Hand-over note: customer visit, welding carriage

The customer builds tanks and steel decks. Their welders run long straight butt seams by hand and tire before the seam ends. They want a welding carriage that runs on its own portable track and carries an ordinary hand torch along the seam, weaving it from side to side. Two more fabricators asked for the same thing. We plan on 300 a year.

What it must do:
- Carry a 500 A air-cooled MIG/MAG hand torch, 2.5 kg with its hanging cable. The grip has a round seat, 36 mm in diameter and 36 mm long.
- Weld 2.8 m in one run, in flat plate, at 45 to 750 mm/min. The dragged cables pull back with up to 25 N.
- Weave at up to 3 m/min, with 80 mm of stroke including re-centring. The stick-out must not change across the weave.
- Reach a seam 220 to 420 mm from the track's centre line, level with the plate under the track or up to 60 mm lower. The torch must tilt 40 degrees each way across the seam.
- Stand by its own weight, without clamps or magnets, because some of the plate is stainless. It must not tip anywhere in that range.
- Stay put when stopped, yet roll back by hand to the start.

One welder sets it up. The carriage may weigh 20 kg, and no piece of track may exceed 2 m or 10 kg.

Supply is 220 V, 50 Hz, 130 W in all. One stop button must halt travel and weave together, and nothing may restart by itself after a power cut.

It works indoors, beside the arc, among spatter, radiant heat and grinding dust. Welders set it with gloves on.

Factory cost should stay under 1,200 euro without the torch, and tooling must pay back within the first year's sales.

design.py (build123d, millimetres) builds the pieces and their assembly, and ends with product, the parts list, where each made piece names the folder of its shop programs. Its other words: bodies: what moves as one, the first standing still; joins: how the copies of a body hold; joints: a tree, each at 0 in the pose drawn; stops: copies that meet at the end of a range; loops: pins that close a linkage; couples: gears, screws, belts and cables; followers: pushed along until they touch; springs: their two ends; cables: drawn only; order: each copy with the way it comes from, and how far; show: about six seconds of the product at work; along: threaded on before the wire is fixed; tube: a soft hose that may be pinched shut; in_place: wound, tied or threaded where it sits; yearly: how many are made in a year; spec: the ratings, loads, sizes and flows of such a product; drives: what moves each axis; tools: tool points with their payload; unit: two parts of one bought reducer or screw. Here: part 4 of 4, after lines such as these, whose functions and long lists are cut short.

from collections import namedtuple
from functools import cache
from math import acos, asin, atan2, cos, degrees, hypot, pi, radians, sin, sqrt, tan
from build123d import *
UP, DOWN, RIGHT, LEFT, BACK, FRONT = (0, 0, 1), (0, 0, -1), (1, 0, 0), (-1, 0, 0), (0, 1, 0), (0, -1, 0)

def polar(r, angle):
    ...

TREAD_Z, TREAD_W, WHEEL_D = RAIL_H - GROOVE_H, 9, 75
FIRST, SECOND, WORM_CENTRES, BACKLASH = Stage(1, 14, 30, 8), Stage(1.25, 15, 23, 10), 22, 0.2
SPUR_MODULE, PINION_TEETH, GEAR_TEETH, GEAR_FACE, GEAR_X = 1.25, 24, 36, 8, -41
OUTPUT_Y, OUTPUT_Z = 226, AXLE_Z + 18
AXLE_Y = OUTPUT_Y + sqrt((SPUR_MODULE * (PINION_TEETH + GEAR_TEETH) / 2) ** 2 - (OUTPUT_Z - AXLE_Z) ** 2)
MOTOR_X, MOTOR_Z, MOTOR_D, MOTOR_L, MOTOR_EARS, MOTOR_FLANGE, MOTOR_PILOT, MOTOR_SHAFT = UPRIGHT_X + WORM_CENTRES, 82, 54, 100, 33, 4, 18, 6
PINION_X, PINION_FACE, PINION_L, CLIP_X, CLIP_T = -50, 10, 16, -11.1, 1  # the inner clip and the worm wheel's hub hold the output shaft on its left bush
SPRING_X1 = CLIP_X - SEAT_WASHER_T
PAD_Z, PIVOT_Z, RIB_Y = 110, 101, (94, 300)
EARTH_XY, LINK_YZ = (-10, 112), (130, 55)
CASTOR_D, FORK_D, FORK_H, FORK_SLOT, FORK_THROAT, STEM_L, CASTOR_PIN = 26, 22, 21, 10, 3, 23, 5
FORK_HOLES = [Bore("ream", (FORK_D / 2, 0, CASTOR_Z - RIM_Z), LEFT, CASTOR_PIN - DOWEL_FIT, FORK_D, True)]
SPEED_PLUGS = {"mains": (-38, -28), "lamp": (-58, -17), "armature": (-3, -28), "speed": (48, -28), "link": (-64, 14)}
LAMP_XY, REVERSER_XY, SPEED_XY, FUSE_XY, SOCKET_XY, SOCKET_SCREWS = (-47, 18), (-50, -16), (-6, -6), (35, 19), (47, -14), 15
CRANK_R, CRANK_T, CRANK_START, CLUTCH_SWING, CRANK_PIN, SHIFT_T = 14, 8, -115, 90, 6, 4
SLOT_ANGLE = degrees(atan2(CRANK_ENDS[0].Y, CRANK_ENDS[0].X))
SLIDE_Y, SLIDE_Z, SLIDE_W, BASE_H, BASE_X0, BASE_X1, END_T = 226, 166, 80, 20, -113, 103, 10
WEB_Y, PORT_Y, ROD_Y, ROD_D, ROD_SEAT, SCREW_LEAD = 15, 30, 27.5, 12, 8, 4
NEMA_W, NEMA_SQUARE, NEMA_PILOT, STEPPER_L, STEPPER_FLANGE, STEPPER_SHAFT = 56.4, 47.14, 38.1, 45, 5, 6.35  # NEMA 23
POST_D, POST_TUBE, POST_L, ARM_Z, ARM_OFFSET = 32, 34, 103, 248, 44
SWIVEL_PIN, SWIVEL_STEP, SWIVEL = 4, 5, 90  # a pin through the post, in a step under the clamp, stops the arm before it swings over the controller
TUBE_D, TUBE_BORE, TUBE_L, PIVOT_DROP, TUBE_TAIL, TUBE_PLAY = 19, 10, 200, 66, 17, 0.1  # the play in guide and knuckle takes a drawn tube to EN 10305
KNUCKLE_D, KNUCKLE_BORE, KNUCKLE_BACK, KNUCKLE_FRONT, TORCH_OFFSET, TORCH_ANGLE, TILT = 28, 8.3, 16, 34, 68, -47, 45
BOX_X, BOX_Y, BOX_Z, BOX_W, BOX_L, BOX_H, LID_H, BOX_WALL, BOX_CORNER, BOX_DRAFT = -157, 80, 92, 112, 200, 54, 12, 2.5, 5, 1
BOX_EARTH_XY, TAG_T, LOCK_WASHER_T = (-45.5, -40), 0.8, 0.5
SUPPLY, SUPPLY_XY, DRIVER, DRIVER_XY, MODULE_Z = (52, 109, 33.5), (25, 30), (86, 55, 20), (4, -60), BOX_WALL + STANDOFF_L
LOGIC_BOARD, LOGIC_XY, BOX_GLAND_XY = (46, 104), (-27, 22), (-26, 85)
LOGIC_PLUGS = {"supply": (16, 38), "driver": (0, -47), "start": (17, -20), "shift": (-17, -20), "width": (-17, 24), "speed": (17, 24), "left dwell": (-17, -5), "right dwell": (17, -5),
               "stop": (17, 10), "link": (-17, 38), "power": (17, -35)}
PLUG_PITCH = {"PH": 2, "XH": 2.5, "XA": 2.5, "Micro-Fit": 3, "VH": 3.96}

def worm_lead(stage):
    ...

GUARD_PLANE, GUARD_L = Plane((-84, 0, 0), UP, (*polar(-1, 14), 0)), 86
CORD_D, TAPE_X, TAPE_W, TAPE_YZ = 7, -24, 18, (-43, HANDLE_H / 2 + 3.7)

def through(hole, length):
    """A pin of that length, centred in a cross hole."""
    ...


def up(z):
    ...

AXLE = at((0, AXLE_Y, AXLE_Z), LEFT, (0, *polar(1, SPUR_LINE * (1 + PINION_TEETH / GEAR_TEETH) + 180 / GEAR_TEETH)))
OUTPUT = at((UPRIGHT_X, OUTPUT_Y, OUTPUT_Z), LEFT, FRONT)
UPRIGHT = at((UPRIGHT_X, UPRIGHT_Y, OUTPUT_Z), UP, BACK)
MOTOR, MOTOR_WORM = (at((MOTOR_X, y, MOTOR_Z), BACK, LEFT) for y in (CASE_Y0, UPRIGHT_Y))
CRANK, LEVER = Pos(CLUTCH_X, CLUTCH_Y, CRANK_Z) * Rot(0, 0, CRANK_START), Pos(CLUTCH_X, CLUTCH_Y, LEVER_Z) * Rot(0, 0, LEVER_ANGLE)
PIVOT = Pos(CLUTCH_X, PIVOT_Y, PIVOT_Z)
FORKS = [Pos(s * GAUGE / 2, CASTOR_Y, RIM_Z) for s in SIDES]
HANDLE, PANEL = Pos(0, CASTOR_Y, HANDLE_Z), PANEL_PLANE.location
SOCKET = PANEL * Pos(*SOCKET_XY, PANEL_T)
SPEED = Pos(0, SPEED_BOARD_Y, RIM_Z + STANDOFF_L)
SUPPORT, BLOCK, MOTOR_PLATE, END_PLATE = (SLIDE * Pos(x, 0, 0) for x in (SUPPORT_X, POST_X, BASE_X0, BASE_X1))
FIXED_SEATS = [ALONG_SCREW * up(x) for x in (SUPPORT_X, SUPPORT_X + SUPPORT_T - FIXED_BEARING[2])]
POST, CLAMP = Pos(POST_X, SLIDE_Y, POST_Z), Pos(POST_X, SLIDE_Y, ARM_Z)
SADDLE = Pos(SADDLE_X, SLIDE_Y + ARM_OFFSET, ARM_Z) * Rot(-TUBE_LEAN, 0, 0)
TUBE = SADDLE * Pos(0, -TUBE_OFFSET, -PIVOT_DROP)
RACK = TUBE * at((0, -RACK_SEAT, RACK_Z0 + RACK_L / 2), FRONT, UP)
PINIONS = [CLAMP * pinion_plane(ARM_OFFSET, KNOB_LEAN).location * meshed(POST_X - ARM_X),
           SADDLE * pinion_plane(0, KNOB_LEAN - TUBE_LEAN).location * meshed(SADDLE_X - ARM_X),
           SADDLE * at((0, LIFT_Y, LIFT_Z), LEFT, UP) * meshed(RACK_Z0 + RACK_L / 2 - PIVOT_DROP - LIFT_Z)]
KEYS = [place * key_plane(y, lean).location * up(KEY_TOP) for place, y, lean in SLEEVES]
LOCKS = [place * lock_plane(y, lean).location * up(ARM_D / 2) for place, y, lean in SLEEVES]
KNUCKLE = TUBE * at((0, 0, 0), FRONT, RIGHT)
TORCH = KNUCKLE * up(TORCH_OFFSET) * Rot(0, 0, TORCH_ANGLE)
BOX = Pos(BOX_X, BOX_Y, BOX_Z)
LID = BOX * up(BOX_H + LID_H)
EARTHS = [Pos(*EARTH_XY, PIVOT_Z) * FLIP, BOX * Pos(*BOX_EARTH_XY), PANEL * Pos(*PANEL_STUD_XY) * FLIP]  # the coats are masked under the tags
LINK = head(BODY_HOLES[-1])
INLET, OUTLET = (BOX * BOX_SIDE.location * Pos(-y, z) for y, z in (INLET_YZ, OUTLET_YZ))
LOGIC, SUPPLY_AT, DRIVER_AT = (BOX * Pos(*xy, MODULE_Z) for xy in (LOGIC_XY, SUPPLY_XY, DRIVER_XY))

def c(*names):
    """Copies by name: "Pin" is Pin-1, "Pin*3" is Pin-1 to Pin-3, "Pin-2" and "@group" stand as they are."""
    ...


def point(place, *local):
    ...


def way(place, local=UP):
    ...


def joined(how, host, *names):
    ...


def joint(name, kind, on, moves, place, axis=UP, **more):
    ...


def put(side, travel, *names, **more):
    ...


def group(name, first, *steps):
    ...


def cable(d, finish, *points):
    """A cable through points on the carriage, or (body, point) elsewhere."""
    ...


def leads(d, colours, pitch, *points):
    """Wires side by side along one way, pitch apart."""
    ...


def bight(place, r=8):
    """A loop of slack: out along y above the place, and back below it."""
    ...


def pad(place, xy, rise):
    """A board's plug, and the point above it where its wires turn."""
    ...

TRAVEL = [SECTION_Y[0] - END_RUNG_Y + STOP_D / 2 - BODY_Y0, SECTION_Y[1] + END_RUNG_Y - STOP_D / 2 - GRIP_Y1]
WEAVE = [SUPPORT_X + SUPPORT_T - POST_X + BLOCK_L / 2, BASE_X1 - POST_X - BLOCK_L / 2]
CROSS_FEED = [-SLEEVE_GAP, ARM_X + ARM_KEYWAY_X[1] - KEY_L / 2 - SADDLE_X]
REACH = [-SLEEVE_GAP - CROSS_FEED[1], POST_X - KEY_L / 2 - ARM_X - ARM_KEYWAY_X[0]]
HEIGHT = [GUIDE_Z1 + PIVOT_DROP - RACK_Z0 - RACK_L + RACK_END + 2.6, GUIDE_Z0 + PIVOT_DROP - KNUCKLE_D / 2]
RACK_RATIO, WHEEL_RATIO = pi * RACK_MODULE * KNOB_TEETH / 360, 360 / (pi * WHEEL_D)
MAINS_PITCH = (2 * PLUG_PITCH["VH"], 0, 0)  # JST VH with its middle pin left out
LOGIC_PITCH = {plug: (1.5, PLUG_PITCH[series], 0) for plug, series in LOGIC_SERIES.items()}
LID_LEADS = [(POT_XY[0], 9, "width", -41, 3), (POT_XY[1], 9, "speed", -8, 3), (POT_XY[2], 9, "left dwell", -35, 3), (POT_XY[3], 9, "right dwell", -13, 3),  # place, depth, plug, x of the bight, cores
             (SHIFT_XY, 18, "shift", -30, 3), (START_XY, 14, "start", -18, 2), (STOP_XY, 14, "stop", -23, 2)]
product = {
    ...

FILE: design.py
    # Screws in metal are set with medium thread locker, which also seals those that reach into the greased gear case; earth screws and what is set by hand stay dry
    "joins": [
        *[[rung, f"Rail bar-{2 * section + side}", "weld"] for section in (0, 1) for side in (1, 2)  # in a jig: 3 mm MAG fillets under the rungs, along the bars' inner faces
          for rung in c("Rung*8")[4 * section:][:4] + c("End rung*4")[2 * section:][:2]],
        *joined("press", "Rail bar-1", "Rail dowel-1"), *joined("press", "Rail bar-2", "Rail dowel-2"),
        *joined("press", "Gear case", "Bush*3", "Case dowel*2"), *joined("press", "Gear cover", "Bush-4"),
        *joined("press", "Worm pin", "Motor worm", "Travel armature"), *joined("press", "Hub pin", "Worm shaft", "First worm wheel"),
        *joined("press", "Output shaft", "Feather key"), *joined("press", "Gear pin", "Axle", "Axle gear"), *joined("press", "Axle", "Axle bearing inner*2", "Wheel key*2"),
        *joined("press", "Axle hanger-1", "Axle bearing outer-1"), *joined("press", "Axle hanger-2", "Axle bearing outer-2"),
        *joined("press", "Castor fork-1", "Castor pin-1"), *joined("press", "Castor fork-2", "Castor pin-2"),
        *joined("press", "Clutch shaft", "Clutch pin*2"), *joined("press", "Clutch crank", "Clutch pin-1", "Crank pin"), *joined("press", "Clutch lever", "Clutch pin-2"),
        *joined("glue", "Body", "Rating plate"), *joined("glue", "Controller lid", "Lid overlay"), *joined("tie", "Handle", "Cord tape"),  # the tape is wound on and fuses to itself
        *joined("press", "Speed potentiometer", "Speed knob"), *[[knob, shaft, "press"] for knob, shaft in zip(c("Weave knob*4"), c("Weave potentiometer*4"))],  # pushed onto splined shafts
        # The plugs are pushed in by hand: the IEC plug holds by its contacts, the round ones by their coupling rings
        *joined("press", "Mains socket", "Mains plug"), *joined("press", "Mains inlet", "Inlet plug"), *joined("press", "Motor socket", "Motor plug"), *joined("press", "Link socket", "Link plug"),
        *joined("press", "Bearing block", "Fixed bearing outer*2"), *joined("press", "Ball screw", "Free bearing inner"), *joined("clamp", "Coupling", "Ball screw", "Stepper rotor"),  # the coupling's slits and clamp screws are undrawn
        *joined("press", "Post", "Post foot", "Post pin", "Swivel pin"), *joined("press", "Cross clamp", "Pinion bush-1"), *joined("press", "Height housing", "Pinion bush-2", "Pinion bush-3"),
        *joined("press", "Knob pin-1", "Rack pinion-1", "Handwheel-1"), *joined("press", "Knob pin-2", "Rack pinion-2", "Handwheel-2"), *joined("press", "Knob pin-3", "Rack pinion-3", "Height knob"),
        *joined("press", "Rack pin", "Height rack", "Height tube"), *joined("press", "Torch cap", "Hinge pin"), *joined("press", "Travel panel", "Earth stud"),
    ],
    "joints": [
        joint("travel", "slide", "rail", "carriage", Pos(0, AXLE_Y, TREAD_Z), BACK, range=TRAVEL, lifts_off=True),
        joint("axle", "hinge", "carriage", "axle", AXLE),
        *[joint(name, "hinge", "carriage", name, place * through(FORK_HOLES[0], 0)) for name, place in zip(("left castor", "right castor"), FORKS)],
        joint("output shaft", "hinge", "carriage", "output shaft", OUTPUT),
        joint("worm shaft", "hinge", "carriage", "worm shaft", UPRIGHT),
        joint("armature", "hinge", "carriage", "armature", MOTOR),
        joint("clutch", "hinge", "carriage", "clutch lever", LEVER, range=[-CLUTCH_SWING, 0], holds_by=c("Wave washer", "Clutch lever")),
        joint("shift lever", "hinge", "carriage", "shift lever", PIVOT * up(-SHIFT_T / 2)),
        joint("pinion shift", "slide", "output shaft", "clutch pinion", Pos(PINION_X, OUTPUT_Y, OUTPUT_Z), RIGHT, range=[0, 12]),
        joint("weave", "slide", "carriage", "block", BLOCK, RIGHT, range=WEAVE),
        joint("ball screw", "hinge", "carriage", "ball screw", FIXED_SEATS[0]),
        joint("swivel", "hinge", "block", "cross clamp", CLAMP, range=[-SWIVEL, SWIVEL], holds_by=c("Cross clamp", "Post"), lifts_off=True, after={"height": 20, "reach": 40, "cross feed": 110, "tilt": TILT}),
        joint("reach", "slide", "cross clamp", "arm", CLAMP * Pos(0, ARM_OFFSET, 0), RIGHT, range=REACH, holds_by=c("Lock pad-1", "Cross arm"), after={"cross feed": CROSS_FEED[1]}),
        joint("cross feed", "slide", "arm", "height housing", SADDLE, RIGHT, range=CROSS_FEED, holds_by=c("Lock pad-2", "Cross arm")),
        joint("height", "slide", "height housing", "tube", TUBE * up(PIVOT_DROP), range=HEIGHT, holds_by=c("Tube wing screw", "Height tube"), after={"tilt": TILT}),
        joint("tilt", "hinge", "tube", "torch", KNUCKLE * up(KNUCKLE_FRONT), holds_by=c("Torch cradle", "Knuckle"), after={"height": 20, "reach": REACH[1], "cross feed": CROSS_FEED[1]}),
        *[joint(name, "hinge", on, name, place) for name, on, place in zip(("reach wheel", "cross feed wheel", "height knob"), ("cross clamp", "height housing", "height housing"), PINIONS)],
    ],
    "stops": [{"joint": name, "at": end, "between": c(*pair)} for name, end, *pair in (
        ("travel", TRAVEL[0], "Body", "Rail stop-1"), ("travel", TRAVEL[1], "Body", "Rail stop-2"),
        ("weave", WEAVE[0], "Moving block", "Bearing block"), ("weave", WEAVE[1], "Moving block", "End plate"),
        ("reach", REACH[0], "Height housing", "Cross clamp"), ("reach", REACH[1], "Cross arm", "Arm key-1"),
        ("cross feed", CROSS_FEED[0], "Height housing", "Cross clamp"), ("cross feed", CROSS_FEED[1], "Arm key-2", "Cross arm"),
        ("height", HEIGHT[0], "Rack screw", "Height housing"), ("height", HEIGHT[1], "Knuckle", "Height housing"),
        ("swivel", -SWIVEL, "Cross clamp", "Swivel pin"), ("swivel", SWIVEL, "Cross clamp", "Swivel pin"),
        ("clutch", -CLUTCH_SWING, "Crank pin", "Shift lever"), ("clutch", 0, "Crank pin", "Shift lever"))],
    "loops": [{"between": ["shift lever", "clutch lever"], "type": "slot", "at": point(CRANK, CRANK_R, 0, -3), "axis": list(UP), "along": [*polar(1, SLOT_ANGLE), 0]}],
    "followers": [{"joint": "pinion shift", "between": c("Clutch pinion", "Shift lever"), "toward": -1}],
    "springs": [{"copy": "Clutch spring-1", "from": ["clutch pinion", [PINION_X + PINION_L, OUTPUT_Y, OUTPUT_Z]], "to": ["output shaft", [SPRING_X1, OUTPUT_Y, OUTPUT_Z]]}],
    "couples": [
        {"follows": "axle", "drive": "travel", "ratio": -WHEEL_RATIO, "between": c("Drive wheel-1", "Rail bar-1"), "friction": True},
        *[{"follows": name, "drive": "travel", "ratio": -360 / (pi * CASTOR_D), "between": [f"Castor wheel-{k}", f"Rail bar-{k}"], "friction": True} for k, name in ((1, "left castor"), (2, "right castor"))],
        {"follows": "output shaft", "drive": "axle", "ratio": -GEAR_TEETH / PINION_TEETH, "between": c("Clutch pinion", "Axle gear")},
        {"follows": "worm shaft", "drive": "output shaft", "ratio": -SECOND.teeth, "between": c("Worm shaft", "Second worm wheel")},
        {"follows": "armature", "drive": "worm shaft", "ratio": -FIRST.teeth, "between": c("Motor worm", "First worm wheel")},
        {"follows": "ball screw", "drive": "weave", "ratio": -360 / SCREW_LEAD, "between": c("Ball screw", "Ball nut"), "unit": True},
        {"follows": "reach wheel", "drive": "reach", "ratio": 1 / RACK_RATIO, "between": c("Rack pinion-1", "Cross arm")},
        {"follows": "cross feed wheel", "drive": "cross feed", "ratio": -1 / RACK_RATIO, "between": c("Rack pinion-2", "Cross arm")},
        {"follows": "height knob", "drive": "height", "ratio": -1 / RACK_RATIO, "between": c("Rack pinion-3", "Height rack")},
    ],
    "drives": [  # the wheels slip before the travel motor stalls; the stepper runs at half current, 0.3 N m at rest and 0.15 at 750 rpm, which its screw's bearings stand at a stop
        {"joint": "travel", "by": c("Travel motor", "Travel armature"), "rated": 25, "peak": 30, "speed": 12.5},
        {"joint": "weave", "by": c("Stepper", "Stepper rotor"), "rated": 200, "peak": 400, "speed": 50},
    ],
    # Only its weight holds the carriage down: the controller on its steel shelf balances the torch, and for a seam on the controller's side the carriage is turned round on the rail.
    # The payload is the whole torch with its hanging cable. With 2.5 kg, and the ballast under the shelf, the centre of mass stays 20 inside the wheels at all ends of weave, reach, cross feed and swivel.
    "tools": [{"on": "Torch cradle-1", "at": point(TORCH), "payload_kg": 2.5}],
    # Rails: 220 V AC 0.3 A, tractor cord -> mains socket -> fuse -> speed board and pilot lamp; earth to the body and to the panel, each on its own stud. Mains terminals are sleeved.
    #        10 to 95 V DC mean in half-wave pulses, limited to 0.25 A (2 A peak), speed board's run relay and thyristor -> reversing switch -> travel motor. The speed potentiometer hangs on the speed board.
    #        220 V AC 0.5 A, controller cord -> inlet -> fused power supply; earth to the box plate and to 0 V.
    #        24 V DC 3.75 A, power supply -> logic board -> stop button -> logic board's run relay -> stepper driver. The logic stays fed through a stop, and keeps its step count.
    #        24 V 16 mA, stop button -> start button or holding contact -> both run relays' coils in series, over the plugged link lead, which carries no mains.
    #        A stop, a pulled link or the loss of either mains drops both drives, and only the start button brings them back.
    #        1.4 A a phase, stepper driver -> motor socket -> stepper lead (4 x 0.75 mm2) -> stepper.
    #        5 V 35 mA, the logic board's regulator -> four potentiometers, centring switch, and the driver's step and direction inputs.
    #        The welding current, wire and gas pass through the torch cable only; the torch's plastic handle insulates them from the clamp.
    "cables": [
        cable(15, "#5a5650 rubber", ("torch", point(TORCH * GUARD_PLANE.location, 0, 0, GUARD_L)), ("torch", point(TORCH * GUARD_PLANE.location, 0, 0, GUARD_L + 10)),
              (30, 200, 338), (-5, 250, 306), (-44, 303, 250), (-78, 338, 192), (-114, 368, 126), (-165, 408, 42), (-250, 427, 8), (-321, 449, 8), (-410, 535, 8), (-484, 674, 8), (-517, 872, 8), (-487, 1095, 8),
              (-406, 1292, 8), (-287, 1403, 8), (-130, 1440, 21), (0, 1385, 22), (99, 1240, 21), (209, 1057, 8), (309, 908, 8), (432, 746, 8), (572, 560, 8), (697, 384, 8)),
        cable(CORD_D, "#484848 rubber", point(SOCKET, 0, 0, 64), point(SOCKET, 0, 0, 70), (70, 0, 198), (91, -14, 168), (89, -35, 134), (64, -60, 111), point(HANDLE, 20, *TAPE_YZ),
              point(HANDLE, TAPE_X, *TAPE_YZ), point(HANDLE, TAPE_X - 20, *TAPE_YZ), (-80, -79, 96), (-120, -95, 67), (-167, -130, 27), (-207, -167, 5), (-232, -243, 4), (-272, -322, 4), (-323, -380, 4)),
        cable(CORD_D, "#484848 rubber", point(INLET, 0, 17.2, 27.2), point(INLET, 0, 21, 28.3), (-250, -8, 168), (-252, -30, 140), (-250, -40, 75), (-230, -72, 28), (-217, -120, 6), (-224, -193, 4), (-240, -240, 4), (-279, -317, 4), (-330, -374, 4)),
        cable(6, "#3a2418 rubber", point(OUTLET, 0, 0, 47), point(OUTLET, 0, 0, 50), (-277, 100, 116), (-260, 70, 92), (-240, 55, 72), (-212, 62, 60), (-150, 120, 50), (-140, 205, 65), (-150, SLIDE_Y, 115), (-150, SLIDE_Y, SLIDE_Z - NEMA_W / 2)),
        cable(5, "black rubber", *pad(LOGIC, LOGIC_PLUGS["link"], 12), point(BOX, -34, 73, 31), point(BOX, *BOX_GLAND_XY, 14), point(BOX, *BOX_GLAND_XY, 0), point(BOX, *BOX_GLAND_XY, -22), point(BOX, *BOX_GLAND_XY, -27),
              (-178, 150, 52), point(LINK, 0, 0, 62), point(LINK, 0, 0, 44)),
        # The leads to the panel, the bottom cover and the lid lie in bights, so that each lifts off by 100 with its plugs in.
        *leads(1.5, ("red", "black"), (2.5, 2.5, 0), point(LINK, 0, 0, -7), point(LINK, 0, 0, -14), *bight(Pos(-70, 168, 50)), (-68, 90, 62), *pad(SPEED, SPEED_PLUGS["link"], 14)[::-1]),
        cable(2, "brown plastic", point(SOCKET, 0, 5, -16), point(SOCKET, 0, 6, -28), point(PANEL, FUSE_XY[0] + 3, FUSE_XY[1] - 3, -34), point(PANEL, FUSE_XY[0] + 3, FUSE_XY[1], -26)),
        cable(2, "brown plastic", point(PANEL, FUSE_XY[0] - 3, FUSE_XY[1], -26), point(PANEL, FUSE_XY[0] - 6, FUSE_XY[1], -34), (-28, 76, 83), *bight(Pos(-42, 115, 76)), (-42, 24, 69),
              *pad(SPEED * Pos(-3.8, 0), SPEED_PLUGS["mains"], 16)[::-1]),
        cable(2, "blue plastic", point(SOCKET, -4, -4, -16), point(SOCKET, -4, -4, -26), (-22, 66, 80), *bight(Pos(-34, 115, 76)), (-34, 24, 69), *pad(SPEED * Pos(3.8, 0), SPEED_PLUGS["mains"], 16)[::-1]),
        cable(2, "#7aa52a plastic", point(SOCKET, 5, -3, -16), point(SOCKET, 5, -2, -30), (0, 66, 74), *bight(Pos(-10, 168, 84))[::-1], (EARTH_XY[0], EARTH_XY[1] + 16, PIVOT_Z - 3), point(EARTHS[0], 0, -5, 1)),
        cable(2, "#7aa52a plastic", point(SOCKET, 6, 1, -16), point(SOCKET, 7, 4, -25), point(EARTHS[2], 0, 11, 18), point(EARTHS[2], 0, 5, TAG_T)),
        cable(2, "#7aa52a plastic", point(INLET, -8, 4, -20), point(INLET, -12, 4, -26), point(EARTHS[1], 6, -6, 42), point(EARTHS[1], 0, -5, 26), point(EARTHS[1], 0, -5, TAG_T)),
        cable(2, "#7aa52a plastic", point(DRIVER_AT, -33, DRIVER[1] / 2, 14), point(EARTHS[1], 12, 13, 25), point(EARTHS[1], 0, 6, 18), point(EARTHS[1], 0, 5, TAG_T)),
        *leads(2, ("brown", "blue"), MAINS_PITCH, point(PANEL, *LAMP_XY, -20), point(PANEL, *LAMP_XY, -28), *bight(Pos(-56, 115, 76)), (-58, 36, 68), *pad(SPEED, SPEED_PLUGS["lamp"], 16)[::-1]),
        *leads(2, ("grey", "white", "black"), (PLUG_PITCH["VH"], 0, 0), point(PANEL, *SPEED_XY, -9), point(PANEL, *SPEED_XY, -20), *bight(Pos(-2, 105, 72)), (4, 70, 68), (44, 24, 68), *pad(SPEED, SPEED_PLUGS["speed"], 14)[::-1]),
        *leads(2, ("red", "black"), MAINS_PITCH, *pad(SPEED, SPEED_PLUGS["armature"], 14), (-8, 24, 66), *bight(Pos(-22, 90, 72))[::-1], (-48, 40, 77),
               point(PANEL, REVERSER_XY[0] - 3, REVERSER_XY[1] - 4, -26), point(PANEL, REVERSER_XY[0] - 3, REVERSER_XY[1] - 4, -18)),
        *leads(2, ("red", "black"), MAINS_PITCH, point(PANEL, REVERSER_XY[0] - 3, REVERSER_XY[1] + 4, -18), point(PANEL, REVERSER_XY[0] - 3, REVERSER_XY[1] + 4, -26), *bight(Pos(-24, 130, 82)), (-12, 66, 76), (8, 52, 76),
               point(MOTOR, 12, -6, -MOTOR_L - 10), point(MOTOR, 12, -6, -MOTOR_L)),
        *leads(2, ("brown", "blue"), (0, 0, 6), point(INLET, 0, 0, -20), point(INLET, 0, 0, -30), point(SUPPLY_AT, -10, -70, 27), point(SUPPLY_AT, -10, -43.5, 27)),
        *leads(2, ("red", "black"), LOGIC_PITCH["supply"], point(SUPPLY_AT, -18, 43.5, 22), point(SUPPLY_AT, -20, 53, 22), point(SUPPLY_AT, -33, 50, 22), *pad(LOGIC, LOGIC_PLUGS["supply"], 14)[::-1]),
        *leads(2, ("red", "black"), LOGIC_PITCH["power"], *pad(LOGIC, LOGIC_PLUGS["power"], 11), point(DRIVER_AT, -14, DRIVER[1] / 2 + 8, 17), point(DRIVER_AT, -14, DRIVER[1] / 2, 17)),
        cable(3, "grey plastic", *pad(LOGIC, LOGIC_PLUGS["driver"], 23), point(DRIVER_AT, -22, 18, 27), point(DRIVER_AT, -22, 18, DRIVER[2])),
        cable(4, "black rubber", point(DRIVER_AT, -14, 20, DRIVER[2]), point(DRIVER_AT, -14, 24, 28), point(BOX, -14, 10, 42), point(OUTLET, 0, 0, -24), point(OUTLET, 0, 0, -14)),
        *[wire for xy, depth, plug, lane, cores in LID_LEADS for wire in leads(
            1.2, ("red", "white", "black")[:cores], LOGIC_PITCH[plug], point(LID, *xy, -BOX_WALL - depth), point(LID, xy[0] - 2, xy[1] + 2, -BOX_WALL - depth - 5), point(BOX, lane, xy[1] + 25, 48),
            *bight(BOX * Pos(lane, (xy[1] + LOGIC_XY[1] + LOGIC_PLUGS[plug][1]) / 2 + 50, 42), 6), *pad(LOGIC, LOGIC_PLUGS[plug], 18)[::-1])],
    ],
    "order": [
        {"put": c("Rail bar*2")}, put(UP, 20, "Rung*4", "End rung*2"),
        group("far section", "Rail bar-3, Rail bar-4", put(UP, 20, *c("Rung*8")[4:], "End rung-3", "End rung-4"), put(UP, 20, "Rail stop-2"), put(DOWN, 20, "Stop screw-2")),
        put(UP, 20, "Rail stop-1"), put(DOWN, 20, "Stop screw-1"), put(BACK, 80, "Rail joiner"), put(UP, 20, "Joiner screw*2"), put(BACK, 20, "Rail dowel*2"),
        put(BACK, 50, "@far section"), put(UP, 20, "Joiner screw-3", "Joiner screw-4"),
        group("upright", "Worm shaft", put(UP, 60, "First worm wheel"), put(BACK, 30, "Hub pin"), put(UP, 50, "Thrust sleeve")),
        group("motor", "Travel motor, Travel armature", put(BACK, 40, "Motor worm"), put(UP, 30, "Worm pin")),

        group("output shaft", "Output shaft", put(BACK, 20, "Shaft clip-1"), put(LEFT, 50, "Seat washer"), put(FRONT, 10, "Feather key")),
        group("reducer", "Gear case", put(DOWN, 20, "Bush-1"), put(LEFT, 20, "Bush-2"), put(RIGHT, 20, "Bush-3"), put(UP, 20, "Case dowel*2"), put(UP, 90, "Second worm wheel"),
              put(LEFT, 80, "@output shaft"), put(UP, 80, "Hub set screw"), put(UP, 90, "@upright", lead=worm_lead(SECOND), at=point(UPRIGHT)), put(FRONT, 40, "@motor", lead=worm_lead(FIRST), at=point(MOTOR)),
              put(FRONT, 20, "Motor screw*2"), put(LEFT, 50, "Clutch spring"), put(LEFT, 30, "Clutch pinion"), put(BACK, 20, "Shaft clip-2"), put(UP, 20, "Case gasket")),
        group("axle", "Axle", put(LEFT, 60, "Axle gear"), put(way(AXLE, BACK), 30, "Gear pin"),
              *[put(side, 40, f"Axle bearing inner-{k}", f"Axle bearing outer-{k}") for k, side in ((1, LEFT), (2, RIGHT))], put(way(AXLE, RIGHT), 30, "Wheel key*2"),
              *[put(side, 40, f"{name}-{k}") for k, side in ((1, LEFT), (2, RIGHT)) for name in ("Axle hanger", "Drive wheel", "Wheel washer", "Wheel screw")]),
        *[group(f"castor {k}", f"Castor fork-{k}", put(DOWN, 30, f"Castor wheel-{k}"), put(RIGHT, 30, f"Castor pin-{k}")) for k in (1, 2)],
        group("crank", "Clutch shaft", put(DOWN, 20, "Clutch crank"), put(way(CRANK, BACK), 20, "Clutch pin-1"), put(DOWN, 20, "Crank pin")),
        group("panel", "Travel panel", put(way(PANEL), 20, "Earth stud"), *[put(way(PANEL, DOWN), 20, name) for name in ("Earth tag-3", "Earth lock washer-3", "Earth nut")],
              put(way(PANEL, DOWN), 40, "Pilot lamp", "Reversing switch", "Fuse holder", "Speed potentiometer"), put(way(PANEL), 40, "Panel nut*3", "Speed nut", "Mains socket"),
              put(way(PANEL), 30, "Speed knob", "Socket screw*2"), put(way(PANEL, DOWN), 20, "Socket nut*2")),
        group("floor", "Bottom cover", put(UP, 20, "Standoff*4"), put(DOWN, 20, "Standoff screw*4"), put(UP, 20, "Speed board"), put(UP, 20, "Board screw*4")),
        group("bearing block", "Bearing block", put(LEFT, 20, "Fixed bearing inner-1", "Fixed bearing outer-1"), put(RIGHT, 20, "Bearing spacer"), put(RIGHT, 20, "Fixed bearing inner-2", "Fixed bearing outer-2")),
        group("block", "Moving block", put(RIGHT, 80, "Ball bushing*2"), put(RIGHT, 40, "Ball bushing-3", "Ball bushing-4"), put(UP, 20, "Bushing set screw*4"), put(LEFT, 130, "Ball screw", "Ball nut"), put(LEFT, 20, "Nut screw*4"),
              put(RIGHT, 20, "Free bearing inner", "Free bearing outer")),
        group("post", "Post foot", put(UP, 40, "Post"), put(RIGHT, 40, "Post pin"), put(LEFT, 40, "Swivel pin")),
        group("lid", "Controller lid", put(UP, 10, "Lid overlay"), put(DOWN, 40, "Weave potentiometer*4", "Stop button", "Centring switch", "Start button"), put(UP, 40, "Weave nut*4", "Lid nut*3"), put(UP, 20, "Weave knob*4")),
        group("controller", "Controller box", put(DOWN, 20, "Box plate"), put(UP, 60, "Pillar*8", "Earth tag-2"), put(UP, 60, "Earth lock washer-2"), put(UP, 60, "Earth screw-2"),
              put(DOWN, 20, "Box gland"), put(UP, 60, "Gland nut", "Power supply", "Stepper driver", "Logic board"), put(UP, 60, "Module screw*8"),
              put(way(INLET), 30, "Mains inlet", "Motor socket"), put(way(INLET), 20, "Inlet screw*2"), put(way(INLET, DOWN), 20, "Inlet nut*2", "Motor socket nut"), put(UP, 40, "@lid"), put(UP, 30, "Lid screw*4")),
        group("tube", "Height tube", put(way(RACK), 20, "Height rack"), put(way(RACK), 20, "Rack pin", "Rack screw")),
        group("tractor", "Body", put(UP, 20, "Handle"), put(UP, 40, "Handle screw*2"), put(DOWN, 80, "Earth tag"), put(DOWN, 80, "Earth lock washer"), put(DOWN, 80, "Earth screw"), put(LEFT, 20, "Link socket"),
              put(UP, 20, "Gear cover", "Clutch plate", "Rating plate"), put(UP, 20, "Cover screw*3", "Plate screw*2", "Wave washer"), put(DOWN, 100, "Bush-4"),
              put(DOWN, 110, "@crank"), put(UP, 20, "Clutch lever"), put(way(LEVER, BACK), 20, "Clutch pin-2"), put(DOWN, 100, "@reducer"), put(UP, 20, "Case screw*4"),
              put(DOWN, 80, "Shift lever", turn={"at": point(CRANK, CRANK_R, 0, 0), "axis": list(UP), "angle": 3}), put(DOWN, 80, "Lever pivot"), put(DOWN, 80, "Pivot screw"),
              {"put": ["@axle"], "path": [[0, 4, -3], [0, 0, -90]]}, put(UP, 30, "Hanger screw*4"), put(DOWN, 30, "@castor 1"), put(DOWN, 30, "@castor 2"), put(FRONT, 20, "Castor wing screw*2"),
              put(DOWN, 40, "@floor"), put(DOWN, 20, "Bottom screw*6"), put(way(PANEL), 40, "@panel"), put(way(PANEL), 20, "Panel screw*4"),
              put(RIGHT, 20, "Long spacer*2"), put(RIGHT, 20, "Heat shield-1"), put(RIGHT, 20, "Spacer*2"), put(RIGHT, 20, "Heat shield-2"), put(RIGHT, 40, "Shield screw*2"),
              put(LEFT, 20, *c("Spacer*6")[2:]), put(LEFT, 30, "Shelf"), put(LEFT, 30, "Shelf screw*4"), put(DOWN, 20, "Ballast"), put(DOWN, 20, "Ballast screw*4"), put(UP, 60, "@controller"), put(UP, 20, "Box screw*4")),
        put(UP, 40, "@tractor"),
        put(UP, 20, "Slide base"), put(UP, 30, "Base screw*4"), put(UP, 20, "@bearing block"), put(UP, 40, "Bearing block screw*2"), put(RIGHT, 220, "@block"), put(LEFT, 30, "Locknut"),
        put(RIGHT, 240, "Guide rod*2"), put(RIGHT, 20, "End plate"), put(RIGHT, 30, "End plate screw*2"), put(LEFT, 20, "Coupling"), put(LEFT, 20, "Motor plate"), put(LEFT, 30, "Motor plate screw*2"),
        put(UP, 20, "Rod set screw*2"), put(LEFT, 30, "Stepper", "Stepper rotor"), put(LEFT, 60, "Stepper screw*4"),
        group("holder", "Cross clamp", put(RIGHT, 30, "Clamping lever"), put(RIGHT, 260, "Cross arm"), put(RIGHT, 200, "Height housing"),
              {"put": c("Arm key*2"), "path": [[65, 0, 0], [20 * v for v in way(KEYS[0])]]}, put(way(KEYS[0]), 20, "Key screw*4"), put(way(LOCKS[0]), 30, "Lock pad*2"), put(way(LOCKS[0]), 20, "Arm wing screw*2")),
        put(UP, 20, "@post"), put(UP, 20, "Foot screw*3"), put(UP, 80, "@holder"), put(way(TUBE), 120, "@tube"), put(RIGHT, 20, "Guide wing screw*2", "Tube wing screw"),
        *[step for k, (place, stack) in enumerate(zip(PINIONS, (["Handwheel-1"], ["Handwheel-2"], ["Disc spring", "Height knob"])), 1) for step in (
            *(put(way(place), 40, name) for name in (f"Rack pinion-{k}", f"Pinion bush-{k}", *stack)), put(way(place, FRONT), 18, f"Knob pin-{k}"))],
        put(way(TUBE, DOWN), 35, "Knuckle"), put(way(KNUCKLE), 20, "Torch cradle"), put(way(KNUCKLE, DOWN), 20, "Tilt washer"), put(way(KNUCKLE, DOWN), 70, "Tilt bolt"), put(RIGHT, 20, "Knuckle set screw"),
        put(way(TORCH), 60, "Torch handle", "Torch screw*3", "Torch cable guard", "Torch neck", "Torch insulator", "Torch nozzle", "Torch contact tip"),
        put(way(TORCH), 40, "Torch cap"), put(way(TORCH, RIGHT), 35, "Hinge pin"), put(way(TORCH), 20, "Cap washer"), put(way(TORCH), 20, "Cap sleeve"), put(way(TORCH), 45, "Cap wing screw"),
        put(way(SOCKET), 20, "Mains plug"), put(way(INLET), 30, "Inlet plug", "Motor plug"), put(LEFT, 30, "Link plug"), {"put": c("Cord tape"), "in_place": "wound"},
    ],
    "show": [
        {"move": {"height": 20, "reach": 30, "cross feed": 20, "swivel": 12, "tilt": 15, "weave": -55}, "seconds": 1.3},
        {"move": {"height": 0, "reach": 0, "cross feed": 0, "swivel": 0, "tilt": 0, "weave": 0}, "seconds": 1.3},
        *[{"move": {"travel": 8 * k, "weave": 15 * (-1) ** k}, "seconds": 0.65, "steady": True} for k in range(1, 9)],
    ],
    "spec": {"grams": 36100, "volts": 220, "watts": 130, "loads": [{"on": "Torch cradle-1", "newtons": 25, "way": list(DOWN)}]},
}
